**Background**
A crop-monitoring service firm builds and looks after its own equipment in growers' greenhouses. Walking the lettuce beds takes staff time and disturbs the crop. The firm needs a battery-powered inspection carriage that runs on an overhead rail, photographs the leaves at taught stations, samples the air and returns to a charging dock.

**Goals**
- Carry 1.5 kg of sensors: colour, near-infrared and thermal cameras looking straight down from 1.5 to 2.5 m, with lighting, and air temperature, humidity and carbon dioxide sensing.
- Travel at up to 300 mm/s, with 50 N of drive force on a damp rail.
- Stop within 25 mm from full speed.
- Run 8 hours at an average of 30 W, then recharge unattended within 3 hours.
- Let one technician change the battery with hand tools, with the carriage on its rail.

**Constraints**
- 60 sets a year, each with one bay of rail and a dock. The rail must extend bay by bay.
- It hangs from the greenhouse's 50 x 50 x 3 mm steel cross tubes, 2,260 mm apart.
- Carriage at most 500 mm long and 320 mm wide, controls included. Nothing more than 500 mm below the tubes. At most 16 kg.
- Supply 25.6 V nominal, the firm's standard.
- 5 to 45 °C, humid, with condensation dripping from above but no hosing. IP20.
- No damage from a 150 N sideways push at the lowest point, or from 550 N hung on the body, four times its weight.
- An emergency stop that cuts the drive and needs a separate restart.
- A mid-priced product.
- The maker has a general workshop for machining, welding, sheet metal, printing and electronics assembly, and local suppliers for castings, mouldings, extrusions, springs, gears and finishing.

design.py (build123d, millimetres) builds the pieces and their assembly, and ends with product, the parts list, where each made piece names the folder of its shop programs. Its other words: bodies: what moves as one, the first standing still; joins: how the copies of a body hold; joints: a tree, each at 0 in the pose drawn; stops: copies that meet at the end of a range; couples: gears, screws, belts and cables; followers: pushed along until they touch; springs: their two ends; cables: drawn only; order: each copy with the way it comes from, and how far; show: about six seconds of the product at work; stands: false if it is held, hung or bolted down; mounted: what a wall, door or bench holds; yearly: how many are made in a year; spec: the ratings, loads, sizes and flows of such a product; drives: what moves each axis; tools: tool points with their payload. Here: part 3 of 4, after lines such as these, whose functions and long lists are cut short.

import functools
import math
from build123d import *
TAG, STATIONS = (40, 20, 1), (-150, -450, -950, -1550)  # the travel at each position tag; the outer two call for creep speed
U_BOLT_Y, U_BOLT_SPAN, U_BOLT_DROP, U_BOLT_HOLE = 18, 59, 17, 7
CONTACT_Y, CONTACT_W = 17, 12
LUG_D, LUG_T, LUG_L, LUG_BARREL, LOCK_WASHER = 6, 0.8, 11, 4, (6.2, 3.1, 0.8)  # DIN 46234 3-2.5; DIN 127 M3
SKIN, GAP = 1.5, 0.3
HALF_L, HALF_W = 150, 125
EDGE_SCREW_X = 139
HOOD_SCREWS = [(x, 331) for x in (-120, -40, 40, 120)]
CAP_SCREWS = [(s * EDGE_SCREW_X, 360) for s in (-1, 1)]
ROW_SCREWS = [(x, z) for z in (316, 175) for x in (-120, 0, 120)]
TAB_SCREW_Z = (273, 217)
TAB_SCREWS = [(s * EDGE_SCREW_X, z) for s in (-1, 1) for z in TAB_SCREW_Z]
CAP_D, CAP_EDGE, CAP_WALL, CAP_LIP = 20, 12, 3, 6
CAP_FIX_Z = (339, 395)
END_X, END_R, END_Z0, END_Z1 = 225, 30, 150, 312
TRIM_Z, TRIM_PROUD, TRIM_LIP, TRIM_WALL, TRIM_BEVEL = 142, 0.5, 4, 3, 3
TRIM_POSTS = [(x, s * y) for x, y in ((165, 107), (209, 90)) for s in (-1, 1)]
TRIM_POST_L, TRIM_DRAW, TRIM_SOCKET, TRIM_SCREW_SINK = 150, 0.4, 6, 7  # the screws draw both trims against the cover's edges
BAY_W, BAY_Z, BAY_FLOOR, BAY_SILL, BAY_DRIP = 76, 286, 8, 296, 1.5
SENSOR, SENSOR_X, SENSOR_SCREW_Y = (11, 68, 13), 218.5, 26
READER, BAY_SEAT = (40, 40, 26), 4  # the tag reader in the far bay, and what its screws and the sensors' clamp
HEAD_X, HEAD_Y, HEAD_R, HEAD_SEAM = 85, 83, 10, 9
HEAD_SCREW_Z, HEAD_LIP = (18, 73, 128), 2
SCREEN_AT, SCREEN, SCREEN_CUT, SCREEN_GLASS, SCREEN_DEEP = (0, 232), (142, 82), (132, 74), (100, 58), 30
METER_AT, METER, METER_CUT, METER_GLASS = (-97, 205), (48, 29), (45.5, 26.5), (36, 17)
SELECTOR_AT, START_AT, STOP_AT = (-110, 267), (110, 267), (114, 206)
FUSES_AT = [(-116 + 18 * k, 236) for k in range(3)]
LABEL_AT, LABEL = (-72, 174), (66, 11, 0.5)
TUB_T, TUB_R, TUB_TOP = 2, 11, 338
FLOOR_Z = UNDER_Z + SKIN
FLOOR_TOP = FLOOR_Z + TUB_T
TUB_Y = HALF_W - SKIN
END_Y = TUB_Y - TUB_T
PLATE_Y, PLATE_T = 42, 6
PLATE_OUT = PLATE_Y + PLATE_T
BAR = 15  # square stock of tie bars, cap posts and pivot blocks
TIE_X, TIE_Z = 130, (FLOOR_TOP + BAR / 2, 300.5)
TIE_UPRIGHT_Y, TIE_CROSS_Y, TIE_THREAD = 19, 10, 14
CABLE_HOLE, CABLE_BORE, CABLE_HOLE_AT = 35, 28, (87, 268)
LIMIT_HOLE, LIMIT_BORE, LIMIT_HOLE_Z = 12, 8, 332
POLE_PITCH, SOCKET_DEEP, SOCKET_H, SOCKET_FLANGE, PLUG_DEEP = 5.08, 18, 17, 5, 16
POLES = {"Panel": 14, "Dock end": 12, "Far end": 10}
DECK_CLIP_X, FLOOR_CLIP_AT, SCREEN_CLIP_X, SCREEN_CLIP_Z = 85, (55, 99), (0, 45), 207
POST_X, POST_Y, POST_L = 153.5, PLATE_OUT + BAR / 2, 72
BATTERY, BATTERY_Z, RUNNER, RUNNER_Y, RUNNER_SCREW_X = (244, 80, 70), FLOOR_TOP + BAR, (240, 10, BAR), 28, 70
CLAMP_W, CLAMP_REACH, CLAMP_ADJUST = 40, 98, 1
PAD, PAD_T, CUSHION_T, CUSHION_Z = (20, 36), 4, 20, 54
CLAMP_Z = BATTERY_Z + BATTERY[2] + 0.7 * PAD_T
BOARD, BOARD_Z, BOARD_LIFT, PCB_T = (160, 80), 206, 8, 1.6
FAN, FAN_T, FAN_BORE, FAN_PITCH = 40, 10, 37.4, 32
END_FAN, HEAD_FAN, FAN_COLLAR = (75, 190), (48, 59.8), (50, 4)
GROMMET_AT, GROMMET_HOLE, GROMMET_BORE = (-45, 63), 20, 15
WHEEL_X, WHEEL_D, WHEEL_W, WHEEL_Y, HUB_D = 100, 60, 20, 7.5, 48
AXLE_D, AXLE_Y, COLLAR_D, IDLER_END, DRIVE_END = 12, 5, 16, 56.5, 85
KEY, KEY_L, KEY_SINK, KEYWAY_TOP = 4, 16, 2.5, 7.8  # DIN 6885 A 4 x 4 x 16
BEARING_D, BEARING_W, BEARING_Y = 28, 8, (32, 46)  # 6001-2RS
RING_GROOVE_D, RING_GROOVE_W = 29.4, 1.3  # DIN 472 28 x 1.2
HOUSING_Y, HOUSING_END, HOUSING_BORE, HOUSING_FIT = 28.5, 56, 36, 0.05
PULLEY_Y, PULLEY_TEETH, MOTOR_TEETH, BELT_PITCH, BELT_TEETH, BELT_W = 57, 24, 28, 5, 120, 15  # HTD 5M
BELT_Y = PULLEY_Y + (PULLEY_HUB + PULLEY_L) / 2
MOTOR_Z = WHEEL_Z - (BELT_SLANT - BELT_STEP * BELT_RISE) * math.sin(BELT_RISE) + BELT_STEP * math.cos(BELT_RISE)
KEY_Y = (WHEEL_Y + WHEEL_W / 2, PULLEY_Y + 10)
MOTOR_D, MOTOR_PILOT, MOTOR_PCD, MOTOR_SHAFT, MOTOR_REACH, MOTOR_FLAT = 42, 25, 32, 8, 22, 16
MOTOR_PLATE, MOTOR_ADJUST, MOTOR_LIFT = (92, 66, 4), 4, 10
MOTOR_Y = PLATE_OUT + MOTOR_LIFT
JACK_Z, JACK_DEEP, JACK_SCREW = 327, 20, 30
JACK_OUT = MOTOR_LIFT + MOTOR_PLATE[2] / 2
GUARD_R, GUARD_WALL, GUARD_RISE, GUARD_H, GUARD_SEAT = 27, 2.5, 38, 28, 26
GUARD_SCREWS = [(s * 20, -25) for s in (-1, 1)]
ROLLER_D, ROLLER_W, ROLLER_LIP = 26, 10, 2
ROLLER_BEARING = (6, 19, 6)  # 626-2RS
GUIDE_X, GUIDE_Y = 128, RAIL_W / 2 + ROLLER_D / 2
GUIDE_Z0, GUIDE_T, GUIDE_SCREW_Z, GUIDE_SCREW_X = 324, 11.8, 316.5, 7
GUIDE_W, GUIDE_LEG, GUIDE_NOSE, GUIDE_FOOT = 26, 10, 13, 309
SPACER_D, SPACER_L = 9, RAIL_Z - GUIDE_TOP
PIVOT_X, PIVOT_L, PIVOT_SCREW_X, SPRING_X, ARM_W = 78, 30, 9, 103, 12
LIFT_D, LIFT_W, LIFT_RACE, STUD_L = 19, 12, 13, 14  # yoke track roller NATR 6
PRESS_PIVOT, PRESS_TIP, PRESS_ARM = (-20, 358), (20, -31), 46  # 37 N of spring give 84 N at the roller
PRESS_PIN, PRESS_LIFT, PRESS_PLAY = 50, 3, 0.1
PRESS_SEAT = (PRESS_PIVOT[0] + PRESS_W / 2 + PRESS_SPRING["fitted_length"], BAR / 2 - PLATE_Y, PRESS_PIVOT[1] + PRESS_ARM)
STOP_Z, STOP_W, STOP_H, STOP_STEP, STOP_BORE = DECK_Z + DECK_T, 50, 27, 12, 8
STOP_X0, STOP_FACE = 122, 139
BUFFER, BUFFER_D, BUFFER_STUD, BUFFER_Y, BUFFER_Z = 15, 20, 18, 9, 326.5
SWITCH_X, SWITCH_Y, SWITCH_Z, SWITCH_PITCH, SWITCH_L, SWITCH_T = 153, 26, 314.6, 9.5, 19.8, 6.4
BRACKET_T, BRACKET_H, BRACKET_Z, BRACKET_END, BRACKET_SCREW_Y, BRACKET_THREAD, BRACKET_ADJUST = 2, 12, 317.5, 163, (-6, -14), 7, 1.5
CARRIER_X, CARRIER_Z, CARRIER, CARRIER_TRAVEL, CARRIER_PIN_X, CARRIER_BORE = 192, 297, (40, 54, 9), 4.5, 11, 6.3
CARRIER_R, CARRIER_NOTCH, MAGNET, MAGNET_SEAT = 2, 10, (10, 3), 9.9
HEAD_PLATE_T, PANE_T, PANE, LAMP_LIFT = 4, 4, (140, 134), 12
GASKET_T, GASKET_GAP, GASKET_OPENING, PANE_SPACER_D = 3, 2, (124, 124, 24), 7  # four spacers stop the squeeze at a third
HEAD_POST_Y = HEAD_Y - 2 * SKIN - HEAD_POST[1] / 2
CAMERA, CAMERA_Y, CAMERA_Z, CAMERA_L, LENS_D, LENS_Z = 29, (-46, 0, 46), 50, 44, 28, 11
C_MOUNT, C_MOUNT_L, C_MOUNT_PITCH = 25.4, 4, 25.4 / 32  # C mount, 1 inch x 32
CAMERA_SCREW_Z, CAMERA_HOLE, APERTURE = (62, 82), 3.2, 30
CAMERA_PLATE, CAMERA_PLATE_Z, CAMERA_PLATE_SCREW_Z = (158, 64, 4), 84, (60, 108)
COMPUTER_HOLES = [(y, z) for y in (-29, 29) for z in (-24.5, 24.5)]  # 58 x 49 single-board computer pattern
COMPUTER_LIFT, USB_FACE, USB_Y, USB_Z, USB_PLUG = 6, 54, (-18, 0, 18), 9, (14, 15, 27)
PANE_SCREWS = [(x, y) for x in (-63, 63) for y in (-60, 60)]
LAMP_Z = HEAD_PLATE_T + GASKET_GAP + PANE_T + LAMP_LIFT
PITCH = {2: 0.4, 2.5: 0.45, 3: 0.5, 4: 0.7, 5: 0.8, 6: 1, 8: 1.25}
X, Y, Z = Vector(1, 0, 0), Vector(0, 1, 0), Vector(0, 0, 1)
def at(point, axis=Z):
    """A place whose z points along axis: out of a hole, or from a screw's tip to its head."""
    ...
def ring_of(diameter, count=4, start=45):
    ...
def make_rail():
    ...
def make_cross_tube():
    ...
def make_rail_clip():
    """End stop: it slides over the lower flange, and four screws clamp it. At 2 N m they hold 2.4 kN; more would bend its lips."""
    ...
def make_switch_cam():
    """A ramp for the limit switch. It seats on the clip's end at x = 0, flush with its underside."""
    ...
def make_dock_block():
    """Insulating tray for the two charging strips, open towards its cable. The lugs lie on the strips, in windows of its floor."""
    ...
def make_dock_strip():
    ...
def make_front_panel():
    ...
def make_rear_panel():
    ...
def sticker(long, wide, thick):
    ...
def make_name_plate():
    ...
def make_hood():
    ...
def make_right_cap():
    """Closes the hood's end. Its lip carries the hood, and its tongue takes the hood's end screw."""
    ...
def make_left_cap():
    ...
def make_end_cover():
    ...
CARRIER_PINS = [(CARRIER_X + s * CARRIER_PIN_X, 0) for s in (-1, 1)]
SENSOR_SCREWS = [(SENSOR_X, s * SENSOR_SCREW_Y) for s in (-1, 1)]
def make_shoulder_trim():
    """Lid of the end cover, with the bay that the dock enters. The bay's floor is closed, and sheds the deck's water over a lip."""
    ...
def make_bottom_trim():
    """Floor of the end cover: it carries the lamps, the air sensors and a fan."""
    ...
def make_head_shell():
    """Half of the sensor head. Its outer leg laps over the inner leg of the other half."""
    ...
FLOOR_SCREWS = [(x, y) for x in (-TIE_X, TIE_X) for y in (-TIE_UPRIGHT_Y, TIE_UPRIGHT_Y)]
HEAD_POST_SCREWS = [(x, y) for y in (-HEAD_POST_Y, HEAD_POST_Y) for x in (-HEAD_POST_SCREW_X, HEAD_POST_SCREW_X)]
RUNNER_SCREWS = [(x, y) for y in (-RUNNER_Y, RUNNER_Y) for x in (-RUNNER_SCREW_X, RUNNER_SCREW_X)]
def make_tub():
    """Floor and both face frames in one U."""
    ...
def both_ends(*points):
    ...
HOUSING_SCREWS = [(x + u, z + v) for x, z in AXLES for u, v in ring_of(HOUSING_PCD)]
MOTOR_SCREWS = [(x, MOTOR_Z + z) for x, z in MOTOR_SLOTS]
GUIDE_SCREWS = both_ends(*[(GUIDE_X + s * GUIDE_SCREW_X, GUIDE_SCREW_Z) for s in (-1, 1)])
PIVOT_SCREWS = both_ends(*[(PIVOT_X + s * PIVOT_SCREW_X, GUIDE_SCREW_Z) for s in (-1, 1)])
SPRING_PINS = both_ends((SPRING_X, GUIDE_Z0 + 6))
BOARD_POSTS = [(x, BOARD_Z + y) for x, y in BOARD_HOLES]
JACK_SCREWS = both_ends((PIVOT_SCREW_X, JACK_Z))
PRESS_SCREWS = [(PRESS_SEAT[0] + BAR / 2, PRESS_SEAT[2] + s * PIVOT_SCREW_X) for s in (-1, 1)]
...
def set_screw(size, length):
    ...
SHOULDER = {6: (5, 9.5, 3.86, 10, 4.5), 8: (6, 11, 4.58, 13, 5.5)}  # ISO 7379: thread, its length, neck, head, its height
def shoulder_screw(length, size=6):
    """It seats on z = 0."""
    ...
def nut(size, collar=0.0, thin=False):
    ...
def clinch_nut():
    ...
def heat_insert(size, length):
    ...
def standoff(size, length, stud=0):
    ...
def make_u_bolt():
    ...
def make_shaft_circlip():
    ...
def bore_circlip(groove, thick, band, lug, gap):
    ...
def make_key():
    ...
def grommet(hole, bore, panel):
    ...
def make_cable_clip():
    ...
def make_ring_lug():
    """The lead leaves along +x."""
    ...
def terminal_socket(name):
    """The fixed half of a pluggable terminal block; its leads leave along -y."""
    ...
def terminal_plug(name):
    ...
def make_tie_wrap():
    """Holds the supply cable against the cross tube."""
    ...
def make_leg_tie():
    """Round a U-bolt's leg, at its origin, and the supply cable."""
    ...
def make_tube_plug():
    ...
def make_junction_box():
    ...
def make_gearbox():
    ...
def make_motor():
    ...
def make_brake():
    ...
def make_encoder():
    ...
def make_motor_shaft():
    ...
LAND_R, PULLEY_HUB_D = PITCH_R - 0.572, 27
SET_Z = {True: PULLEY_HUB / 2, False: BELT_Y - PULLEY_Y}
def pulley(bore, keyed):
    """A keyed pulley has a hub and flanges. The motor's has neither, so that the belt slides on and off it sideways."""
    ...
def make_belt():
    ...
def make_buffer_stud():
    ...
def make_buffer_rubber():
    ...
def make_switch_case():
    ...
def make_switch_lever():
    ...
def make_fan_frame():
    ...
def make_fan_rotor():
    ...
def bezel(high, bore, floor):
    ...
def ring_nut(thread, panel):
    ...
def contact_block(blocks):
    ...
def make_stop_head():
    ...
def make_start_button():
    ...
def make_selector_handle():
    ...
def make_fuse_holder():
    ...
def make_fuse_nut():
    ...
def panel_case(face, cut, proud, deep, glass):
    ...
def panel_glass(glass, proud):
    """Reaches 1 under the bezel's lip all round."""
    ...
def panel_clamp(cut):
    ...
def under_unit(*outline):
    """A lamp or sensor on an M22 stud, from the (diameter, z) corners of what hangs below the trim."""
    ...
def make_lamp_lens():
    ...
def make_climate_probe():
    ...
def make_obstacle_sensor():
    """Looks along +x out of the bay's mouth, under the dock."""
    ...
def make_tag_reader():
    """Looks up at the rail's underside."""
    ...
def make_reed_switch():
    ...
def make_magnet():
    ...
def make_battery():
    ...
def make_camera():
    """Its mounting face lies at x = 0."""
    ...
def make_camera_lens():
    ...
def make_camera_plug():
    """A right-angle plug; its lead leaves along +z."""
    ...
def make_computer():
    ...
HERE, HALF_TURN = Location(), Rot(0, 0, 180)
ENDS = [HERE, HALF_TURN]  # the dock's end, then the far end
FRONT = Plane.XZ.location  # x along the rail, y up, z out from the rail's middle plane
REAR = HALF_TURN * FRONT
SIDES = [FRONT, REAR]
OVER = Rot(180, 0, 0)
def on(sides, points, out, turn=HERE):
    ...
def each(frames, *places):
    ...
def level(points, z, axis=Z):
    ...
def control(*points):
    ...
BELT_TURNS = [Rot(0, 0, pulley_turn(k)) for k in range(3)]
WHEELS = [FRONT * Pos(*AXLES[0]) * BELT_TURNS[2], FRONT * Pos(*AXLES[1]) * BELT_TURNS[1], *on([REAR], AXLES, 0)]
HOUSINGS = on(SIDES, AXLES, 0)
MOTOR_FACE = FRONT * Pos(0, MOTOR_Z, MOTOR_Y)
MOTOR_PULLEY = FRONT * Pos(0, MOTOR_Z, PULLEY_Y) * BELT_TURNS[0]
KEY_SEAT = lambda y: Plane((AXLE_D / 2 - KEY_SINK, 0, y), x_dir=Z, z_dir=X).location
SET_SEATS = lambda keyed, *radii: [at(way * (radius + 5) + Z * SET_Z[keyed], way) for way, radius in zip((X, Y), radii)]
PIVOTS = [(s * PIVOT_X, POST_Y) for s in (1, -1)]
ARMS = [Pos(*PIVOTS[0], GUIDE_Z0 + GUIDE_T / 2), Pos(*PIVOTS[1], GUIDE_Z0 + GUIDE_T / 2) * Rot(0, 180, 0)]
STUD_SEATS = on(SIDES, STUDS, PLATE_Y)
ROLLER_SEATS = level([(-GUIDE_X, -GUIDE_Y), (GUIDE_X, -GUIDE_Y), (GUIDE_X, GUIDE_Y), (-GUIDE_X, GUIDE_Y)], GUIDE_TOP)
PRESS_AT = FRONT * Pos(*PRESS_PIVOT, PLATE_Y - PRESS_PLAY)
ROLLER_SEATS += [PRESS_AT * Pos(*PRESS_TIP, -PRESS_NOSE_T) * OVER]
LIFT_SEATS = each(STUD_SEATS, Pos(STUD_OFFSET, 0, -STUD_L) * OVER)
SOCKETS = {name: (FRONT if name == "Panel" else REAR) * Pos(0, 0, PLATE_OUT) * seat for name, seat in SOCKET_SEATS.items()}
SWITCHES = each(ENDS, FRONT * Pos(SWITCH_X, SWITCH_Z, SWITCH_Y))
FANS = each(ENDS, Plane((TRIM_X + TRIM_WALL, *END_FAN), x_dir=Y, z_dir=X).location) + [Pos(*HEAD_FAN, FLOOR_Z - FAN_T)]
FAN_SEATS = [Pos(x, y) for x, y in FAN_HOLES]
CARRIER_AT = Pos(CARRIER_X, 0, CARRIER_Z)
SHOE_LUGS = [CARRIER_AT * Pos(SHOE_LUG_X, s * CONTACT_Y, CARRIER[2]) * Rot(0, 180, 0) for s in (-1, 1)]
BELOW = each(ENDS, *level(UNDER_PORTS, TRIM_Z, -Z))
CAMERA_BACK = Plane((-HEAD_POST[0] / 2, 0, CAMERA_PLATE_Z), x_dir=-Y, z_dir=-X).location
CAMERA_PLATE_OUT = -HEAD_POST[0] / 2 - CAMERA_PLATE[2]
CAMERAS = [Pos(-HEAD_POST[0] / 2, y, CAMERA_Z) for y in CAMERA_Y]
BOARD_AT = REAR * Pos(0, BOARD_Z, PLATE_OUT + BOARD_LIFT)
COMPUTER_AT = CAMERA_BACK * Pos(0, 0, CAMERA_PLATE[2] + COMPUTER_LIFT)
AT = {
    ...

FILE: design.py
    "Cable clip": ([Pos(s * DECK_CLIP_X, 0, STOP_Z) for s in (-1, 1)] + [Pos(x, y, FLOOR_TOP) for x, y in both_ends(FLOOR_CLIP_AT)]
                   + on([FRONT], [(x, SCREEN_CLIP_Z) for x in SCREEN_CLIP_X], HALF_W - SCREEN_DEEP, OVER)),
    **{f"{name} {half}": [place] for name, place in SOCKETS.items() for half in ("socket", "plug")},
    "Socket screw": [place * Pos(*ear, SOCKET_FLANGE) for name, place in SOCKETS.items() for ear in socket_ears(name)],
    "Fan collar": [Pos(*HEAD_FAN, FLOOR_TOP)],
    "Battery runner": [Pos(0, s * RUNNER_Y, TIE_Z[0]) for s in (-1, 1)],
    "Runner screw": level(RUNNER_SCREWS, FLOOR_Z, -Z),
    "Battery": [Pos(0, 0, BATTERY_Z)],
    "Battery clamp": ENDS,
    "Battery pad": each(ENDS, Pos(CLAMP_REACH + PAD[0] / 2 + 1, 0, CLAMP_Z - PAD_T)),
    "Battery cushion": each(ENDS, Pos(TIE_X + BAR / 2, 0, BATTERY_Z + CUSHION_Z) * Rot(0, -90, 0)),
    "Clamp screw": each(ENDS, *[at((TIE_X + BAR / 2 + TUB_T, s * TIE_CROSS_Y, TIE_Z[0]), X) for s in (-1, 1)]),
    "Controller board": [BOARD_AT],
    "Board standoff": on([REAR], BOARD_POSTS, PLATE_OUT),
    "Board screw": on([REAR], BOARD_POSTS, PLATE_OUT + BOARD_LIFT + PCB_T),

    "Bearing housing": each(HOUSINGS, Pos(0, 0, HOUSING_Y)),
    "Housing screw": on(SIDES, HOUSING_SCREWS, HOUSING_END),
    "Axle bearing outer ring": each(HOUSINGS, *[Pos(0, 0, y) for y in BEARING_Y]),
    "Axle bearing inner ring": each(HOUSINGS, *[Pos(0, 0, y) for y in BEARING_Y]),
    "Bearing spacer": each(HOUSINGS, Pos(0, 0, BEARING_Y[0] + BEARING_W + 0.05)),
    "Axle sleeve": each(HOUSINGS, Pos(0, 0, BEARING_Y[0] + BEARING_W)),
    "Bore circlip": each(HOUSINGS, Pos(0, 0, BEARING_Y[0] - 1.25)),
    "Drive axle": each(WHEELS[:2], Pos(0, 0, AXLE_Y)),
    "Idler axle": each(WHEELS[2:], Pos(0, 0, AXLE_Y)),
    "Shaft circlip": each(WHEELS, *[Pos(0, 0, AXLE_Y + z + 0.05) for z in AXLE_GROOVES]),
    "Wheel key": each(WHEELS, KEY_SEAT(KEY_Y[0])),
    "Wheel hub": each(WHEELS, Pos(0, 0, WHEEL_Y + WHEEL_W - HUB_W)),
    "Tyre": each(WHEELS, Pos(0, 0, WHEEL_Y + WHEEL_W - HUB_W)),
    "Pulley key": each(WHEELS[:2], KEY_SEAT(KEY_Y[1])),
    "Wheel pulley": each(WHEELS[:2], Pos(0, 0, PULLEY_Y)),
    "Motor pulley": [MOTOR_PULLEY],
    "Pulley set screw, thread lock": (each(each(WHEELS[:2], Pos(0, 0, PULLEY_Y)), *SET_SEATS(True, AXLE_D / 2 - KEY_SINK + KEY, HUB_SEAT / 2))
                                      + each([MOTOR_PULLEY], *SET_SEATS(False, MOTOR_SHAFT / 2 - 1, MOTOR_SHAFT / 2))),
    "Timing belt": [FRONT * Pos(0, 0, BELT_Y)],
    "Motor standoff": on([FRONT], MOTOR_SCREWS, PLATE_OUT),
    "Motor plate": [MOTOR_FACE],
    "Gearbox": [MOTOR_FACE], "Motor": [MOTOR_FACE], "Motor brake": [MOTOR_FACE], "Motor encoder": [MOTOR_FACE],
    "Motor shaft": [MOTOR_FACE * BELT_TURNS[0]],
    "Gearbox screw, thread lock": each([MOTOR_FACE], *level(ring_of(MOTOR_PCD), MOTOR_PLATE[2])),
    "Motor plate washer": on([FRONT], MOTOR_SCREWS, MOTOR_Y + MOTOR_PLATE[2]),
    "Motor plate screw": on([FRONT], MOTOR_SCREWS, MOTOR_Y + MOTOR_PLATE[2] + 1),
    "Jack block": on([FRONT], [(0, JACK_Z)], PLATE_OUT),
    "Jack block screw": on([FRONT], JACK_SCREWS, PLATE_OUT + JACK_DEEP),
    "Jack screw": [Pos(0, -PLATE_OUT - JACK_OUT, MOTOR_Z + MOTOR_PLATE[1] / 2 + JACK_SCREW)],
    "Jack nut": [Pos(0, -PLATE_OUT - JACK_OUT, JACK_Z + BAR / 2)],
    "Belt guard": [MOTOR_FACE * Pos(0, 0, MOTOR_PLATE[2])],
    "Guard screw, nylon lock patch": each([MOTOR_FACE], *level(GUARD_SCREWS, MOTOR_PLATE[2] + GUARD_SEAT)),

    "Guide block": on([FRONT], both_ends((GUIDE_X, GUIDE_SCREW_Z)), PLATE_OUT),
    "Guide screw": on([FRONT], GUIDE_SCREWS, PLATE_OUT + GUIDE_LEG),
    "Pivot block": level(PIVOTS, GUIDE_SCREW_Z) + [Plane(Vector(PRESS_SEAT) + X * BAR / 2, x_dir=Z, z_dir=-X).location],
    "Pivot block screw": on([REAR], PIVOT_SCREWS, PLATE_OUT + BAR) + on([FRONT], PRESS_SCREWS, PLATE_Y - BAR, OVER),
    "Pivot screw, thread lock": level(PIVOTS, GUIDE_Z0),
    "Guide arm": ARMS,
    "Spring pin": on([REAR], SPRING_PINS, PLATE_OUT),
    "Spring pin nut": on([REAR], SPRING_PINS, PLATE_Y, OVER),
    "Guide spring": on([REAR], SPRING_PINS, POST_Y + ARM_W / 2),
    "Pressure lever": [PRESS_AT],
    "Lever pivot": on([FRONT], [PRESS_PIVOT], PLATE_Y, OVER),
    "Lever pivot nut": on([FRONT], [PRESS_PIVOT], PLATE_OUT),
    "Pressure spring": [at(PRESS_SEAT, -X)],
    "Pressure pin, thread lock": [at(PRESS_SEAT, -X)],
    "Eccentric stud": STUD_SEATS,
    "Stud nut": each(STUD_SEATS, Pos(0, 0, PLATE_T)),
    "Roller spacer": ROLLER_SEATS,
    "Roller": each(ROLLER_SEATS, Pos(0, 0, SPACER_L - ROLLER_LIP)),
    "Roller bearing outer ring": each(ROLLER_SEATS, Pos(0, 0, SPACER_L)),
    "Roller bearing inner ring": each(ROLLER_SEATS, Pos(0, 0, SPACER_L)),
    "Anti-lift roller": each(LIFT_SEATS, Pos(0, 0, 0.5)),
    "Anti-lift roller inner ring": LIFT_SEATS,
    "Roller screw, thread lock": each(ROLLER_SEATS, Pos(0, 0, SPACER_L + ROLLER_BEARING[2])) + each(LIFT_SEATS, Pos(0, 0, LIFT_W)),
    "Stop block": each(ENDS, Pos(TIE_X, 0, STOP_Z)),
    "Stop block screw": level(FLOOR_SCREWS, STOP_Z + STOP_STEP),
    "Buffer stud": each(ENDS, at((STOP_FACE, BUFFER_Y, BUFFER_Z), X)),
    "Buffer": each(ENDS, at((STOP_FACE, BUFFER_Y, BUFFER_Z), X)),
    "Switch bracket": ENDS,
    "Bracket washer": each(ENDS, *[at((STOP_FACE + BRACKET_T, y, BRACKET_Z), X) for y in BRACKET_SCREW_Y]),
    "Bracket screw": each(ENDS, *[at((STOP_FACE + BRACKET_T + 0.5, y, BRACKET_Z), X) for y in BRACKET_SCREW_Y]),
    "Limit switch": SWITCHES, "Limit switch lever": SWITCHES,
    "Switch screw": each(SWITCHES, *[Pos(s * SWITCH_PITCH / 2, 0, SWITCH_T) for s in (-1, 1)]),

    "Front panel": [HERE], "Rear panel": [HALF_TURN], "Hood": ENDS, "Right cap": ENDS, "Left cap": ENDS,
    "Cap insert": on(SIDES, CAP_SCREWS, TUB_Y),
    "Cap screw": each(ENDS, *[at((s * (POST_X + BAR / 2 + HALF_L + CAP_D) / 2, -POST_Y, z), s * X) for s in (-1, 1) for z in CAP_FIX_Z]),
    "Panel screw, nylon lock patch": on(SIDES, ROW_SCREWS + TAB_SCREWS, HALF_W),
    "Hood screw, nylon lock patch": on(SIDES, HOOD_SCREWS + CAP_SCREWS, HALF_W),
    "Name plate": control(LABEL_AT),
    "Touchscreen": control(SCREEN_AT), "Touchscreen glass": control(SCREEN_AT), "Touchscreen clamp": control(SCREEN_AT),
    "Battery meter": control(METER_AT), "Battery meter glass": control(METER_AT), "Battery meter clamp": control(METER_AT),
    **{f"Stop button {part}": control(STOP_AT) for part in ("body", "head", "nut", "contacts")},
    **{f"Start button {part}": control(START_AT) for part in ("body", "head", "nut", "contacts")},
    **{f"Main switch {part}": control(SELECTOR_AT) for part in ("body", "head", "nut", "contacts")},
    "Fuse holder": control(*FUSES_AT[::2]), "Fuse holder nut": control(*FUSES_AT[::2]),
    "Motor fuse holder": control(FUSES_AT[1]), "Motor fuse holder nut": control(FUSES_AT[1]),

    "End cover": ENDS, "Shoulder trim": ENDS, "Bottom trim": ENDS,
    "Cover nut": each(ENDS, *[at((EDGE_SCREW_X, s * (END_Y - SKIN), z), -s * Y) for s in (-1, 1) for z in TAB_SCREW_Z]),
    "Trim insert": each(ENDS, *level(TRIM_POSTS, END_Z1 - TRIM_LIP, -Z)),
    "Trim post": each(ENDS, *level(TRIM_POSTS, END_Z1 - TRIM_LIP, -Z)),
    "Trim screw": each(ENDS, *level(TRIM_POSTS, TRIM_Z + TRIM_SCREW_SINK, -Z)),
    "Bay insert": each(ENDS, *level(CARRIER_PINS, BAY_Z)),
    "Sensor insert": each(ENDS, *level(SENSOR_SCREWS, BAY_Z)),
    "Shoe carrier": [CARRIER_AT],
    "Carrier pin": level(CARRIER_PINS, BAY_Z),
    "Shoe spring": level(CARRIER_PINS, BAY_Z),
    "Charging shoe": [CARRIER_AT * Pos(0, y, CARRIER[2]) for y in (-CONTACT_Y, CONTACT_Y)],
    "Shoe screw": each([CARRIER_AT], *level(SHOE_SCREWS, 0, -Z)),
    "Shoe lug": SHOE_LUGS,
    "Shoe lug washer": each(SHOE_LUGS, Pos(0, 0, LUG_T)),
    "Shoe lug screw": each(SHOE_LUGS, Pos(0, 0, LUG_T + LOCK_WASHER[2])),
    "Dock magnet": [CARRIER_AT * Pos(0, 0, CARRIER[2] - MAGNET[1])],
    "Obstacle sensor": each(ENDS, Pos(SENSOR_X, 0, BAY_Z)),
    "Sensor screw": each(ENDS, *level(SENSOR_SCREWS, BAY_Z + BAY_SEAT)),
    "Tag reader": [HALF_TURN * Pos(CARRIER_X, 0, BAY_Z)],
    "Reader screw": each([HALF_TURN], *level(CARRIER_PINS, BAY_Z + BAY_SEAT)),
    "Green lamp": BELOW[0:1], "Green lamp lens": BELOW[0:1], "Green lamp nut": BELOW[0:1],
    "Climate probe": BELOW[1:2], "Climate probe nut": BELOW[1:2],
    "Carbon dioxide sensor": BELOW[2:3], "Carbon dioxide sensor nut": BELOW[2:3],
    "Buzzer": BELOW[3:4], "Buzzer nut": BELOW[3:4],
    "Red lamp": BELOW[4:5], "Red lamp lens": BELOW[4:5], "Red lamp nut": BELOW[4:5],
    "Antenna": BELOW[5:6], "Antenna nut": BELOW[5:6],
    "Fan frame": FANS, "Fan rotor": FANS,
    "Fan screw": each(FANS[:2], *[seat * Pos(0, 0, FAN_T) for seat in FAN_SEATS]) + each(FANS[2:], *[seat * OVER for seat in FAN_SEATS]),
    "Fan nut": each(FANS[:2], *[seat * Pos(0, 0, -TRIM_WALL) * OVER for seat in FAN_SEATS]) + each(FANS[2:], *[seat * Pos(0, 0, FAN_T + TUB_T) for seat in FAN_SEATS]),

    "Head shell": ENDS,
    "Shell screw": on(SIDES, [(0, z) for z in HEAD_SCREW_Z], HEAD_Y),
    "Head post": [Pos(0, s * HEAD_POST_Y) for s in (-1, 1)],
    "Head post screw, thread lock": level(HEAD_POST_SCREWS, FLOOR_TOP),
    "Head plate": [HERE],
    "Head plate screw": level(HEAD_POST_SCREWS, 0, -Z),
    "Window gasket": [Pos(0, 0, HEAD_PLATE_T)],
    "Window spacer": level(PANE_SCREWS, HEAD_PLATE_T),
    "Camera window": [Pos(0, 0, HEAD_PLATE_T + GASKET_GAP)],
    "Window screw": level(PANE_SCREWS, 0, -Z),
    "Lamp standoff": level(PANE_SCREWS, LAMP_Z - LAMP_LIFT),
    "Lamp board": [Pos(0, 0, LAMP_Z + PCB_T) * OVER],
    "Lamp board screw": level(PANE_SCREWS, LAMP_Z + PCB_T),
    "Camera plate": [CAMERA_BACK],
    "Camera plate screw": [at((CAMERA_PLATE_OUT, y, z), -X) for y, z in CAMERA_PLATE_SCREWS],
    "Camera screw": [at((CAMERA_PLATE_OUT, y, z), -X) for y, z in CAMERA_SCREWS],
    **{f"{kind} camera": [place] for kind, place in zip(("Colour", "Infrared", "Thermal"), CAMERAS)},
    **{f"{kind} camera lens": [place * Pos(CAMERA / 2, 0)] for kind, place in zip(("Colour", "Infrared", "Thermal"), CAMERAS)},
    "Computer standoff": each([CAMERA_BACK], *level(COMPUTER_HOLES, CAMERA_PLATE[2])),
    "Image computer": [COMPUTER_AT],
    "Computer screw": each([COMPUTER_AT], *level(COMPUTER_HOLES, PCB_T)),
    "Camera plug": [COMPUTER_AT * Pos(USB_FACE, y, USB_Z) for y in USB_Y],
}


def placed(name, piece):
    return [place * piece for place in AT[name]]


if __name__ == "__main__":
    assembly = Compound(children=[
        *placed("Rail", make_rail()),  # Rail
        *placed("Cross tube", make_cross_tube()),  # Cross tube
        *placed("Tube plug", make_tube_plug()),  # Tube plug
        *placed("U-bolt", make_u_bolt()),  # U-bolt
        *placed("U-bolt washer", sleeve(12, 6.4, 1.6)),  # U-bolt washer
        *placed("U-bolt nut", nut(6, 1.8)),  # U-bolt nut
        *placed("Earth screw", button_screw(4, 6)),  # Earth screw
        *placed("Tie wrap", make_tie_wrap()),  # Tie wrap
        *placed("Leg tie", make_leg_tie()),  # Leg tie
        *placed("Junction box", make_junction_box()),  # Junction box
        *placed("Junction screw", button_screw(3, 8)),  # Junction screw
        *placed("Position tag", sticker(*TAG)),  # Position tag
        *placed("Rail clip", make_rail_clip()),  # Rail clip
        *placed("Switch cam", make_switch_cam()),  # Switch cam
        *placed("Cam screw", cap_screw(3, 10)),  # Cam screw
        *placed("Clip screw, thread lock", hexagon_bolt(6, 16)),  # Clip screw, thread lock
        *placed("Dock block", make_dock_block()),  # Dock block
        *placed("Dock screw", button_screw(4, 12)),  # Dock screw
        *placed("Dock strip", make_dock_strip()),  # Dock strip
        *placed("Strip screw", sunk_screw(3, 12)),  # Strip screw
        *placed("Strip nut", nut(3)),  # Strip nut
        *placed("Strip lug", make_ring_lug()),  # Strip lug
        *placed("Strip lug screw", sunk_screw(3, 8)),  # Strip lug screw
        *placed("Strip lug washer", sleeve(*LOCK_WASHER)),  # Strip lug washer
        *placed("Strip lug nut", nut(3)),  # Strip lug nut
        *placed("Reed switch", make_reed_switch()),  # Reed switch
        *placed("Drive plate", make_drive_plate()),  # Drive plate
        *placed("Idler plate", make_idler_plate()),  # Idler plate
        *placed("Tie bar", make_tie_bar()),  # Tie bar
        *placed("Tie screw", cap_screw(6, 16)),  # Tie screw
        *placed("Deck", make_deck()),  # Deck
        *placed("Deck seal", make_deck_seal()),  # Deck seal
        *placed("Cap post", make_cap_post()),  # Cap post
        *placed("Right wheel guard", make_right_wheel_guard()),  # Right wheel guard
        *placed("Left wheel guard", make_left_wheel_guard()),  # Left wheel guard
        *placed("Post screw", button_screw(4, 16)),  # Post screw
        *placed("Tub", make_tub()),  # Tub
        *placed("Tub nut", clinch_nut()),  # Tub nut
        *placed("Floor screw, thread lock", button_screw(4, 10)),  # Floor screw, thread lock
        *placed("Grommet", grommet(GROMMET_HOLE, GROMMET_BORE, TUB_T)),  # Grommet
        *placed("Plate grommet", grommet(CABLE_HOLE, CABLE_BORE, PLATE_T)),  # Plate grommet
        *placed("Limit lead grommet", grommet(LIMIT_HOLE, LIMIT_BORE, PLATE_T)),  # Limit lead grommet
        *placed("Cable clip", make_cable_clip()),  # Cable clip
        *placed("Panel socket", terminal_socket("Panel")),  # Panel socket
        *placed("Panel plug", terminal_plug("Panel")),  # Panel plug
        *placed("Dock end socket", terminal_socket("Dock end")),  # Dock end socket
        *placed("Dock end plug", terminal_plug("Dock end")),  # Dock end plug
        *placed("Far end socket", terminal_socket("Far end")),  # Far end socket
        *placed("Far end plug", terminal_plug("Far end")),  # Far end plug
        *placed("Socket screw", cap_screw(3, 10)),  # Socket screw
        *placed("Fan collar", make_fan_collar()),  # Fan collar
        *placed("Battery runner", make_battery_runner()),  # Battery runner
        *placed("Runner screw", button_screw(4, 12)),  # Runner screw
        *placed("Battery", make_battery()),  # Battery
        *placed("Battery clamp", make_battery_clamp()),  # Battery clamp
        *placed("Battery pad", make_battery_pad()),  # Battery pad
        *placed("Battery cushion", make_battery_cushion()),  # Battery cushion
        *placed("Clamp screw", button_screw(4, 10)),  # Clamp screw
        *placed("Controller board", make_controller_board()),  # Controller board
        *placed("Board standoff", standoff(3, BOARD_LIFT, 6)),  # Board standoff
        *placed("Board screw", cap_screw(3, 6)),  # Board screw
        *placed("Bearing housing", make_bearing_housing()),  # Bearing housing
        *placed("Housing screw", cap_screw(4, 14)),  # Housing screw
        *placed("Axle bearing outer ring", sleeve(BEARING_D, 17.7, BEARING_W)),  # Axle bearing outer ring
        *placed("Axle bearing inner ring", sleeve(17.1, AXLE_D, BEARING_W)),  # Axle bearing inner ring
        *placed("Bearing spacer", make_bearing_spacer()),  # Bearing spacer
        *placed("Axle sleeve", make_axle_sleeve()),  # Axle sleeve
        *placed("Bore circlip", bore_circlip(RING_GROOVE_D, 1.2, 2.3, (4.7, -11.2), 5.4)),  # Bore circlip
        *placed("Drive axle", make_drive_axle()),  # Drive axle
        *placed("Idler axle", make_idler_axle()),  # Idler axle
        *placed("Shaft circlip", make_shaft_circlip()),  # Shaft circlip
        *placed("Wheel key", make_key()),  # Wheel key
        *placed("Wheel hub", make_wheel_hub()),  # Wheel hub
        *placed("Tyre", make_tyre()),  # Tyre
        *placed("Pulley key", make_key()),  # Pulley key
        *placed("Wheel pulley", pulley(AXLE_D, True)),  # Wheel pulley
        *placed("Motor pulley", pulley(MOTOR_SHAFT, False)),  # Motor pulley
        *placed("Pulley set screw, thread lock", set_screw(5, 5)),  # Pulley set screw, thread lock
        *placed("Timing belt", make_belt()),  # Timing belt
        *placed("Motor standoff", standoff(5, MOTOR_LIFT, 6)),  # Motor standoff
        *placed("Motor plate", make_motor_plate()),  # Motor plate
        *placed("Gearbox", make_gearbox()),  # Gearbox
        *placed("Motor", make_motor()),  # Motor
        *placed("Motor brake", make_brake()),  # Motor brake
        *placed("Motor encoder", make_encoder()),  # Motor encoder
        *placed("Motor shaft", make_motor_shaft()),  # Motor shaft
        *placed("Gearbox screw, thread lock", button_screw(4, 10)),  # Gearbox screw, thread lock
        *placed("Motor plate washer", sleeve(10, 5.3, 1)),  # Motor plate washer
        *placed("Motor plate screw", button_screw(5, 10)),  # Motor plate screw
        *placed("Jack block", make_jack_block()),  # Jack block
        *placed("Jack block screw", cap_screw(5, 25)),  # Jack block screw
        *placed("Jack screw", cap_screw(5, JACK_SCREW)),  # Jack screw
        *placed("Jack nut", nut(5, thin=True)),  # Jack nut
        *placed("Belt guard", make_belt_guard()),  # Belt guard
        *placed("Guard screw, nylon lock patch", cap_screw(3, 30)),  # Guard screw, nylon lock patch
        *placed("Guide block", make_guide_block()),  # Guide block
        *placed("Guide screw", cap_screw(5, 16)),  # Guide screw
        *placed("Pivot block", make_pivot_block()),  # Pivot block
        *placed("Pivot block screw", cap_screw(5, 20)),  # Pivot block screw
        *placed("Pivot screw, thread lock", shoulder_screw(12)),  # Pivot screw, thread lock

        *placed("Guide arm", make_guide_arm()),  # Guide arm
        *placed("Spring pin", shoulder_screw(30)),  # Spring pin
        *placed("Spring pin nut", nut(5, thin=True)),  # Spring pin nut
        *placed("Guide spring", make_guide_spring()),  # Guide spring
        *placed("Pressure lever", make_pressure_lever()),  # Pressure lever
        *placed("Lever pivot", shoulder_screw(16, 8)),  # Lever pivot
        *placed("Lever pivot nut", nut(6, thin=True)),  # Lever pivot nut
        *placed("Pressure spring", make_pressure_spring()),  # Pressure spring
        *placed("Pressure pin, thread lock", shoulder_screw(PRESS_PIN)),  # Pressure pin, thread lock
        *placed("Eccentric stud", make_eccentric_stud()),  # Eccentric stud
        *placed("Stud nut", nut(8, 2.4)),  # Stud nut
        *placed("Roller spacer", make_roller_spacer()),  # Roller spacer
        *placed("Roller", make_roller()),  # Roller
        *placed("Roller bearing outer ring", sleeve(ROLLER_BEARING[1], 10.8, ROLLER_BEARING[2])),  # Roller bearing outer ring
        *placed("Roller bearing inner ring", sleeve(10.2, ROLLER_BEARING[0], ROLLER_BEARING[2])),  # Roller bearing inner ring
        *placed("Anti-lift roller", sleeve(LIFT_D, LIFT_RACE + 0.1, LIFT_W - 1)),  # Anti-lift roller
        *placed("Anti-lift roller inner ring", sleeve(LIFT_RACE, 6, LIFT_W)),  # Anti-lift roller inner ring
        *placed("Roller screw, thread lock", button_screw(6, 18)),  # Roller screw, thread lock
        *placed("Stop block", make_stop_block()),  # Stop block
        *placed("Stop block screw", cap_screw(4, 20)),  # Stop block screw
        *placed("Buffer stud", make_buffer_stud()),  # Buffer stud
        *placed("Buffer", make_buffer_rubber()),  # Buffer
        *placed("Switch bracket", make_switch_bracket()),  # Switch bracket
        *placed("Bracket washer", sleeve(7, 3.2, 0.5)),  # Bracket washer
        *placed("Bracket screw", cap_screw(3, 8)),  # Bracket screw
        *placed("Limit switch", make_switch_case()),  # Limit switch
        *placed("Limit switch lever", make_switch_lever()),  # Limit switch lever
        *placed("Switch screw", cap_screw(2, 10)),  # Switch screw
        *placed("Front panel", make_front_panel()),  # Front panel
        *placed("Rear panel", make_rear_panel()),  # Rear panel
        *placed("Hood", make_hood()),  # Hood
        *placed("Right cap", make_right_cap()),  # Right cap
        *placed("Left cap", make_left_cap()),  # Left cap
        *placed("Cap insert", heat_insert(4, 6)),  # Cap insert
        *placed("Cap screw", cap_screw(4, 12)),  # Cap screw
        *placed("Panel screw, nylon lock patch", button_screw(4, 8)),  # Panel screw, nylon lock patch
        *placed("Hood screw, nylon lock patch", button_screw(4, 8)),  # Hood screw, nylon lock patch
        *placed("Name plate", make_name_plate()),  # Name plate
        *placed("Touchscreen", panel_case(SCREEN, SCREEN_CUT, 3, SCREEN_DEEP, SCREEN_GLASS)),  # Touchscreen
        *placed("Touchscreen glass", panel_glass(SCREEN_GLASS, 3)),  # Touchscreen glass
        *placed("Touchscreen clamp", panel_clamp(SCREEN_CUT)),  # Touchscreen clamp
        *placed("Battery meter", panel_case(METER, METER_CUT, 5, 20, METER_GLASS)),  # Battery meter
        *placed("Battery meter glass", panel_glass(METER_GLASS, 5)),  # Battery meter glass
        *placed("Battery meter clamp", panel_clamp(METER_CUT)),  # Battery meter clamp
        *placed("Stop button body", bezel(9, 18, -1.2)),  # Stop button body
        *placed("Stop button head", make_stop_head()),  # Stop button head
        *placed("Stop button nut", ring_nut(22, SKIN)),  # Stop button nut
        *placed("Stop button contacts", contact_block(2)),  # Stop button contacts
        *placed("Start button body", bezel(11, 22.5, 0.8)),  # Start button body
        *placed("Start button head", make_start_button()),  # Start button head
        *placed("Start button nut", ring_nut(22, SKIN)),  # Start button nut
        *placed("Start button contacts", contact_block(1)),  # Start button contacts
        *placed("Main switch body", bezel(10, 23, 1.9)),  # Main switch body
        *placed("Main switch head", make_selector_handle()),  # Main switch head
        *placed("Main switch nut", ring_nut(22, SKIN)),  # Main switch nut
        *placed("Main switch contacts", contact_block(1)),  # Main switch contacts
        *placed("Fuse holder", make_fuse_holder()),  # Fuse holder
        *placed("Fuse holder nut", make_fuse_nut()),  # Fuse holder nut
        *placed("Motor fuse holder", make_fuse_holder()),  # Motor fuse holder
        *placed("Motor fuse holder nut", make_fuse_nut()),  # Motor fuse holder nut
        *placed("End cover", make_end_cover()),  # End cover
        *placed("Shoulder trim", make_shoulder_trim()),  # Shoulder trim
        *placed("Bottom trim", make_bottom_trim()),  # Bottom trim
        *placed("Cover nut", clinch_nut()),  # Cover nut
        *placed("Trim insert", heat_insert(4, 6)),  # Trim insert
        *placed("Trim post", standoff(4, TRIM_POST_L, 6)),  # Trim post
        *placed("Trim screw", button_screw(4, 16)),  # Trim screw
        *placed("Bay insert", heat_insert(5, 10)),  # Bay insert
        *placed("Sensor insert", heat_insert(3, 5)),  # Sensor insert
        *placed("Shoe carrier", make_shoe_carrier()),  # Shoe carrier
        *placed("Carrier pin", shoulder_screw(20)),  # Carrier pin
        *placed("Shoe spring", make_shoe_spring()),  # Shoe spring
        *placed("Charging shoe", make_charging_shoe()),  # Charging shoe
        *placed("Shoe screw", cap_screw(3, 16)),  # Shoe screw
        *placed("Shoe lug", make_ring_lug()),  # Shoe lug
        *placed("Shoe lug washer", sleeve(*LOCK_WASHER)),  # Shoe lug washer
        *placed("Shoe lug screw", cap_screw(3, 6)),  # Shoe lug screw
        *placed("Dock magnet", make_magnet()),  # Dock magnet
        *placed("Obstacle sensor", make_obstacle_sensor()),  # Obstacle sensor
        *placed("Sensor screw", cap_screw(3, 8)),  # Sensor screw
        *placed("Tag reader", make_tag_reader()),  # Tag reader
        *placed("Reader screw", cap_screw(5, 12)),  # Reader screw
        *placed("Green lamp", under_unit((36, 0), (36, 8))),  # Green lamp
        *placed("Green lamp lens", make_lamp_lens()),  # Green lamp lens
        *placed("Green lamp nut", ring_nut(22, TRIM_WALL)),  # Green lamp nut
        *placed("Climate probe", make_climate_probe()),  # Climate probe
        *placed("Climate probe nut", ring_nut(22, TRIM_WALL)),  # Climate probe nut
        *placed("Carbon dioxide sensor", under_unit((30, 0), (30, 28), (24, 32))),  # Carbon dioxide sensor
        *placed("Carbon dioxide sensor nut", ring_nut(22, TRIM_WALL)),  # Carbon dioxide sensor nut
        *placed("Buzzer", under_unit((29, 0), (29, 9), (26, 11))),  # Buzzer
        *placed("Buzzer nut", ring_nut(22, TRIM_WALL)),  # Buzzer nut
        *placed("Red lamp", under_unit((36, 0), (36, 8))),  # Red lamp
        *placed("Red lamp lens", make_lamp_lens()),  # Red lamp lens
        *placed("Red lamp nut", ring_nut(22, TRIM_WALL)),  # Red lamp nut
        *placed("Antenna", under_unit((32, 0), (32, 6), (24, 10))),  # Antenna
        *placed("Antenna nut", ring_nut(22, TRIM_WALL)),  # Antenna nut
        *placed("Fan frame", make_fan_frame()),  # Fan frame
        *placed("Fan rotor", make_fan_rotor()),  # Fan rotor
        *placed("Fan screw", cap_screw(3, 16)),  # Fan screw
        *placed("Fan nut", nut(3)),  # Fan nut
        *placed("Head shell", make_head_shell()),  # Head shell
        *placed("Shell screw", button_screw(3, 10)),  # Shell screw
        *placed("Head post", make_head_post()),  # Head post
        *placed("Head post screw, thread lock", button_screw(4, 10)),  # Head post screw, thread lock
        *placed("Head plate", make_head_plate()),  # Head plate
        *placed("Head plate screw", sunk_screw(4, 10)),  # Head plate screw
        *placed("Window gasket", make_window_gasket()),  # Window gasket
        *placed("Window spacer", sleeve(PANE_SPACER_D, 3.2, GASKET_GAP)),  # Window spacer
        *placed("Camera window", make_camera_window()),  # Camera window
        *placed("Window screw", sunk_screw(3, 16)),  # Window screw
        *placed("Lamp standoff", standoff(3, LAMP_LIFT)),  # Lamp standoff
        *placed("Lamp board", make_lamp_board()),  # Lamp board
        *placed("Lamp board screw", cap_screw(3, 6)),  # Lamp board screw
        *placed("Camera plate", make_camera_plate()),  # Camera plate
        *placed("Camera plate screw", cap_screw(4, 12)),  # Camera plate screw
        *placed("Camera screw", cap_screw(3, 8)),  # Camera screw
        *placed("Colour camera", make_camera()),  # Colour camera
        *placed("Infrared camera", make_camera()),  # Infrared camera
        *placed("Thermal camera", make_camera()),  # Thermal camera
        *placed("Colour camera lens", make_camera_lens()),  # Colour camera lens
        *placed("Infrared camera lens", make_camera_lens()),  # Infrared camera lens
        *placed("Thermal camera lens", make_camera_lens()),  # Thermal camera lens
        *placed("Computer standoff", standoff(2.5, COMPUTER_LIFT, 6)),  # Computer standoff
        *placed("Image computer", make_computer()),  # Image computer
        *placed("Computer screw", cap_screw(2.5, 5)),  # Computer screw
        *placed("Camera plug", make_camera_plug()),  # Camera plug
    ])


# ======== The product

TEAL, BLUE, BLACK = "#3f8f96 paint", "#26478c plastic", "black plastic"
SHEET, MACHINED = "aluminium 5052-H32", "aluminium 6061-T6"
MADE = {
    "Rail": ("aluminium 6063-T6", "aluminium"), "Cross tube": ("mild steel S235", "zinc steel"), "Dock block": ("ASA", "#3f8f96 plastic"),
    "Dock strip": ("copper", "copper"), "Charging shoe": ("brass C360", "brass"), "Shoe carrier": ("acetal (POM)", "grey plastic"),
    "Name plate": ("PET", "#cfdde6 plastic"), "Battery runner": ("acetal (POM)", "white plastic"), "Camera window": ("acrylic", "clear"),
    **dict.fromkeys(("Battery pad", "Battery cushion", "Window gasket", "Deck seal", "Fan collar"), ("foam", "black foam")),
    **dict.fromkeys(("Switch cam", "Belt guard"), ("ASA", BLACK)),
    **dict.fromkeys(("Front panel", "Rear panel", "Hood", "End cover", "Head shell"), (SHEET, TEAL)),
    **dict.fromkeys(("Drive plate", "Idler plate", "Head plate"), (MACHINED, TEAL)),
    **dict.fromkeys(("Tub", "Deck", "Battery clamp", "Right wheel guard", "Left wheel guard"), (SHEET, "aluminium")),
    **dict.fromkeys(("Right cap", "Left cap", "Shoulder trim", "Bottom trim"), ("ASA", BLUE)),
    **dict.fromkeys(("Rail clip", "Tie bar", "Cap post", "Bearing housing", "Bearing spacer", "Motor plate", "Jack block", "Guide block",
                     "Pivot block", "Guide arm", "Pressure lever", "Stop block", "Head post", "Camera plate"), (MACHINED, "aluminium")),
    **dict.fromkeys(("Drive axle", "Idler axle", "Axle sleeve", "Eccentric stud", "Roller spacer"), ("stainless steel 303", "stainless steel")),
    **dict.fromkeys(("Guide spring", "Pressure spring", "Shoe spring", "Switch bracket"), ("stainless steel 304", "stainless steel")),
    **dict.fromkeys(("Controller board", "Lamp board"), ("FR4", "green plastic")),
}
STANDARD = {
    "ISO7380 M3x8": ["Junction screw"], "ISO7380 M3x10": ["Shell screw"], "ISO7380 M4x6": ["Earth screw"],
    "ISO7380 M4x8": ["Panel screw, nylon lock patch", "Hood screw, nylon lock patch"],
    "ISO7380 M4x10": ["Floor screw, thread lock", "Clamp screw", "Head post screw, thread lock", "Gearbox screw, thread lock"],
    "ISO7380 M4x12": ["Dock screw", "Runner screw"], "ISO7380 M4x16": ["Trim screw", "Post screw"],
    "ISO7380 M5x10": ["Motor plate screw"], "ISO7380 M6x18": ["Roller screw, thread lock"],
    "ISO4762 M2x10": ["Switch screw"], "ISO4762 M2.5x5": ["Computer screw"],
    "ISO4762 M3x6": ["Board screw", "Lamp board screw", "Shoe lug screw"], "ISO4762 M3x8": ["Camera screw", "Bracket screw", "Sensor screw"],
    "ISO4762 M3x10": ["Cam screw", "Socket screw"], "ISO4762 M3x16": ["Shoe screw", "Fan screw"], "ISO4762 M3x30": ["Guard screw, nylon lock patch"],
    "ISO4762 M4x12": ["Cap screw", "Camera plate screw"], "ISO4762 M4x14": ["Housing screw"], "ISO4762 M4x20": ["Stop block screw"],
    "ISO4762 M5x12": ["Reader screw"], "ISO4762 M5x16": ["Guide screw"], "ISO4762 M5x20": ["Pivot block screw"],
    "ISO4762 M5x25": ["Jack block screw"], "ISO4762 M5x30": ["Jack screw"],
    "ISO4762 M6x16": ["Tie screw"], "ISO4017 M6x16": ["Clip screw, thread lock"], "ISO4026 M5x5": ["Pulley set screw, thread lock"],
    "ISO10642 M3x8": ["Strip lug screw"], "ISO10642 M3x12": ["Strip screw"], "ISO10642 M3x16": ["Window screw"], "ISO10642 M4x10": ["Head plate screw"],
    "ISO4032 M3": ["Strip nut", "Strip lug nut", "Fan nut"], "ISO4035 M5": ["Spring pin nut", "Jack nut"], "ISO4035 M6": ["Lever pivot nut"],
    "ISO7040 M6": ["U-bolt nut"], "ISO7040 M8": ["Stud nut"],
    "ISO7089 M3": ["Bracket washer"], "ISO7089 M5": ["Motor plate washer"], "ISO7089 M6": ["U-bolt washer"], "CLINCH M4": ["Tub nut", "Cover nut"],
    "INSERT M3x5": ["Sensor insert"], "INSERT M4x6": ["Cap insert", "Trim insert"], "INSERT M5x10": ["Bay insert"],
    "BEARING 6001": ["Axle bearing outer ring", "Axle bearing inner ring"], "MAGNET 10x3": ["Dock magnet"],
}


def thread(male, size, start, end, pitch=None):
    return {"male": male, "d": size, "pitch": pitch or PITCH[size], "from": list(start), "to": list(end)}


def axial(male, size, z0, z1, pitch=None):
    return thread(male, size, (0, 0, z0), (0, 0, z1), pitch)


def unit(sold_as, *parts):
    """The pieces of one bought unit, each as (name, material, finish, grams, threads...)."""
    return {name: {"bought": sold_as, "material": material, "finish": finish, "grams": grams, **({"threads": list(threads)} if threads else {})}
            for name, material, finish, grams, *threads in parts}


def panel_control(name, sold_as, collar, head):
    return unit(sold_as, (f"{name} body", "PA6", collar, 14, axial(True, 22, -0.5, -14, 1.5)), (f"{name} head", "PA6", head, 8),
                (f"{name} nut", "PA6", "grey plastic", 3, axial(False, 22, -SKIN, -SKIN - 5, 1.5)), (f"{name} contacts", "PA6", "grey plastic", 25))


def stud_unit(name, sold_as, finish, grams, *more):
    return unit(sold_as, (name, "PC", finish, grams, axial(True, 22, -0.5, -18, 1.5)),
                (f"{name} nut", "PA6", BLACK, 3, axial(False, 22, -TRIM_WALL, -TRIM_WALL - 5, 1.5)), *more)


def camera_unit(kind, sold_as, grams):
    holes = [thread(False, 3, (0, 0, z - CAMERA_Z), (5, 0, z - CAMERA_Z)) for z in CAMERA_SCREW_Z]
    mount = thread(False, C_MOUNT, (CAMERA / 2, 0, 0), (CAMERA / 2, 0, C_MOUNT_L + 1), C_MOUNT_PITCH)
    return unit(sold_as, (f"{kind} camera", "aluminium", "dark blue paint", grams, mount, *holes),
                (f"{kind} camera lens", "aluminium", "black paint", 55, axial(True, C_MOUNT, 0, C_MOUNT_L, C_MOUNT_PITCH)))


def shoulder_unit(name, length, grams, size=6):
    screw, reach = SHOULDER[size][:2]
    return unit(f"shoulder screw {size} x {length}, M{screw}, ISO 7379, stainless", (name, "stainless steel 304", "stainless steel", grams, axial(True, screw, -2.4, -reach)))


def socket_unit(name):
    return unit(f"pluggable terminal block, {POLES[name]} poles at 5.08, 12 A, coded and latching, with screw flanges",
                *[(f"{name} {half}", "PA6", "#3d9a50 plastic", 1.7 * POLES[name]) for half in ("socket", "plug")])


def set_threads(keyed, *radii):
    z = SET_Z[keyed]
    return [thread(False, 5, way * radius + Z * z, way * PULLEY_HUB_D / 2 + Z * z) for way, radius in zip((X, Y), radii)]


def fuse_unit(name, amps):
    return unit(f"fuse holder 12 mm with 5 x 20 fuse, {amps} A", (name, "bakelite", BLACK, 6, axial(True, 12, -0.5, -10, 1)),
                (f"{name} nut", "PA6", BLACK, 0.5, axial(False, 12, -SKIN, -SKIN - 3, 1)))


UNITS = {
    **unit("square U-bolt M6 for 50 x 50 tube, stainless", ("U-bolt", "stainless steel 304", "stainless steel", 40,
           *[thread(True, 6, (s * U_BOLT_SPAN / 2, 0, -U_BOLT_DROP), (s * U_BOLT_SPAN / 2, 0, 8)) for s in (-1, 1)])),
    **unit("ribbed end plug for 50 x 50 x 3 tube", ("Tube plug", "HDPE", "grey plastic", 13)),
    **unit("cable tie 4.8 x 300, nylon, 220 N", ("Tie wrap", "PA6", "white plastic", 2)),
    **unit("cable tie 2.5 x 100, nylon, 80 N", ("Leg tie", "PA6", "white plastic", 0.2)),
    **unit("terminal box with gland for a 29.2 V 5 A charger lead", ("Junction box", "PC", "grey plastic", 45)),
    **unit("rubber grommet for a 20 mm hole, 20 x 15, 2 mm panel", ("Grommet", "rubber", "black rubber", 2)),
    **unit("rubber grommet for a 35 mm hole, 35 x 28, 6 mm panel", ("Plate grommet", "rubber", "black rubber", 5)),
    **unit("rubber grommet for a 12 mm hole, 12 x 8, 6 mm panel", ("Limit lead grommet", "rubber", "black rubber", 1.2)),
    **unit("self-adhesive cable clip 20 x 20 for bundles to 10 mm", ("Cable clip", "PA6", "white plastic", 1.2)),
    **socket_unit("Panel"), **socket_unit("Dock end"), **socket_unit("Far end"),
    **unit("crimp ring terminal DIN 46234 3-2.5, tinned", *[(name, "copper", "tin", 0.6) for name in ("Strip lug", "Shoe lug")]),
    **unit("spring lock washer DIN 127 M3, stainless", *[(name, "stainless spring steel 301", "stainless steel", 0.12) for name in ("Strip lug washer", "Shoe lug washer")]),
    **unit("sealed reed switch 14 x 5 x 4, 1 NO, 0.5 A, with leads", ("Reed switch", "ABS", BLACK, 0.6)),
    **unit("self-adhesive RFID tag for metal, 40 x 20, ISO 15693", ("Position tag", "PET", "light grey plastic", 1.2)),
    **unit("sealed RFID reader 40 x 40, ISO 15693, 40 mm range, 24 V 0.8 W, RS-485", ("Tag reader", "PBT", BLACK, 55)),
    **unit("LiFePO4 battery pack 25.6 V 10 Ah with BMS protection, thermistor, pull strap and a diode in its charge port", ("Battery", "PVC", "#2f6fd0 plastic", 2400)),
    **unit("brass board standoff M3 x 8 with a 6 mm stud", ("Board standoff", "brass", "nickel", 1.8, axial(True, 3, -0.75, -6), axial(False, 3, 8, 2))),
    **unit("brass board standoff M2.5 x 6 with a 6 mm stud", ("Computer standoff", "brass", "nickel", 1.2, axial(True, 2.5, -0.7, -6), axial(False, 2.5, 6, 1.5))),
    **unit("brass board standoff M3 x 12, tapped through", ("Lamp standoff", "brass", "nickel", 2, axial(False, 3, 0, 6.5), axial(False, 3, 12, 6.5))),
    **unit("stainless standoff M5 x 10 with a 6 mm stud", ("Motor standoff", "stainless steel 303", "stainless steel", 4, axial(True, 5, -0.8, -6), axial(False, 5, 10, 2.5))),
    **unit("nylon spacer 7 x 3.2 x 2", ("Window spacer", "PA6", "white plastic", 0.1)),
    **unit("aluminium hexagon standoff M4 x 150 with a 6 mm stud and nylon lock patch",
           ("Trim post", "aluminium 6061", "aluminium", 17, axial(True, 4, -0.7, -6), axial(False, 4, TRIM_POST_L, TRIM_POST_L - 12))),
    **unit("drive wheel 60 x 20, polyurethane 92 Shore A cast on an aluminium hub and ground, bore 12 H7, keyway",
           ("Wheel hub", "aluminium 6061", "aluminium", 88), ("Tyre", "TPU", "#d9822b plastic", 25)),
    **unit("acetal-tyred ball bearing roller 6 x 26 x 10 on a stainless 626-2RS", ("Roller", "acetal (POM)", "white plastic", 4),
           ("Roller bearing outer ring", "stainless steel 420", "stainless steel", 6), ("Roller bearing inner ring", "stainless steel 420", "stainless steel", 2.4)),
    **unit("yoke track roller bearing NATR 6 PP, 6 x 19 x 12, stainless, sealed",
           ("Anti-lift roller", "stainless steel 420", "stainless steel", 12), ("Anti-lift roller inner ring", "stainless steel 420", "stainless steel", 8)),
    **unit("bore circlip DIN 472 28 x 1.2, groove 29.4 x 1.3", ("Bore circlip", "stainless spring steel 301", "stainless steel", 1.8)),
    **unit("shaft circlip DIN 471 12 x 1, groove 11.5 x 1.1", ("Shaft circlip", "stainless spring steel 301", "stainless steel", 0.5)),
    **unit("parallel key DIN6885 A 4 x 4 x 16, stainless", ("Wheel key", "stainless steel 304", "stainless steel", 1.9)),
    **unit("parallel key DIN6885 A 4 x 4 x 16, steel C45", ("Pulley key", "steel C45", "steel", 1.9)),
    **unit("timing pulley HTD 5M, 24 teeth, 15 mm belt, bore 12, keyway", ("Wheel pulley", "aluminium 6061", "aluminium", 59, *set_threads(True, KEYWAY_TOP, AXLE_D / 2))),
    **unit("timing pulley HTD 5M, 28 teeth, 15 mm belt, bore 8, without hub or flanges", ("Motor pulley", "aluminium 6061", "aluminium", 68, *set_threads(False, MOTOR_SHAFT / 2, MOTOR_SHAFT / 2))),
    **unit("timing belt HTD 5M, 5 mm pitch, 15 wide, endless, 600 long, 120 teeth", ("Timing belt", "rubber", "black rubber", 31)),
    **unit("planetary gear motor 42 mm, 24 V 2.8 A, 51:1, 110 rpm, 2.7 N m, with spring brake 0.2 N m, encoder and suppression capacitors",
           ("Gearbox", "steel", "steel", 350, *[thread(False, 4, (x, y, 0), (x, y, -8)) for x, y in ring_of(MOTOR_PCD)]),
           ("Motor", "steel", "zinc steel", 330), ("Motor brake", "steel", "blackened steel", 170), ("Motor encoder", "PA6", BLACK, 22),
           ("Motor shaft", "steel C45", "steel", 15)),
    **shoulder_unit("Pivot screw, thread lock", 12, 6.4), **shoulder_unit("Spring pin", 30, 10.4), **shoulder_unit("Carrier pin", 20, 8.2),
    **shoulder_unit("Pressure pin, thread lock", PRESS_PIN, 14.8), **shoulder_unit("Lever pivot", 16, 13.8, 8),
    **unit("rubber stop buffer 20 x 15, M6 stud", ("Buffer stud", "steel", "zinc steel", 8.6, axial(True, 6, 0, -BUFFER_STUD)), ("Buffer", "rubber", "black rubber", 4.8)),
    **unit("sealed subminiature microswitch with roller lever, 20 x 10, IP67, gold contacts 1 to 100 mA, NC, with leads",
           ("Limit switch", "PBT", BLACK, 1.6), ("Limit switch lever", "stainless steel 301", "stainless steel", 0.3)),
    **unit("touchscreen display 4.3 inch, 24 V 3 W, RS-485", ("Touchscreen", "ABS", BLACK, 190), ("Touchscreen glass", "glass", "#70777a plastic", 15), ("Touchscreen clamp", "ABS", BLACK, 8)),
    **unit("battery voltmeter 48 x 29, 8 to 60 V, 0.1 W", ("Battery meter", "ABS", BLACK, 18), ("Battery meter glass", "acrylic", "#33323c plastic", 1), ("Battery meter clamp", "ABS", BLACK, 2)),
    **panel_control("Stop button", "emergency stop switch, low 40 mm mushroom, 22 mm bush, turn to release, 2 NC 10 A", BLACK, "#d0453c plastic"),
    **panel_control("Start button", "push button switch, 22 mm bush, flush, momentary, 1 NO 10 A", "chrome", "#138a78 plastic"),
    **panel_control("Main switch", "selector switch, 22 mm bush, 2 latching positions, 1 NO 10 A", "chrome", BLACK),
    **fuse_unit("Fuse holder", 6.3), **fuse_unit("Motor fuse holder", 3.15),
    **stud_unit("Green lamp", "signal beacon 36 mm, LED, 24 V 1 W, green", "#0b6b46 plastic", 20, ("Green lamp lens", "PC", "#19b574 plastic", 16)),
    **stud_unit("Red lamp", "signal beacon 36 mm, LED, 24 V 1 W, red", "#6e1418 plastic", 20, ("Red lamp lens", "PC", "#a3202a plastic", 16)),
    **stud_unit("Climate probe", "air temperature and humidity sensor, 24 V 0.1 W, RS-485", "white plastic", 28),
    **stud_unit("Carbon dioxide sensor", "carbon dioxide sensor, 24 V 0.4 W, RS-485", "#9a8f9a plastic", 32),
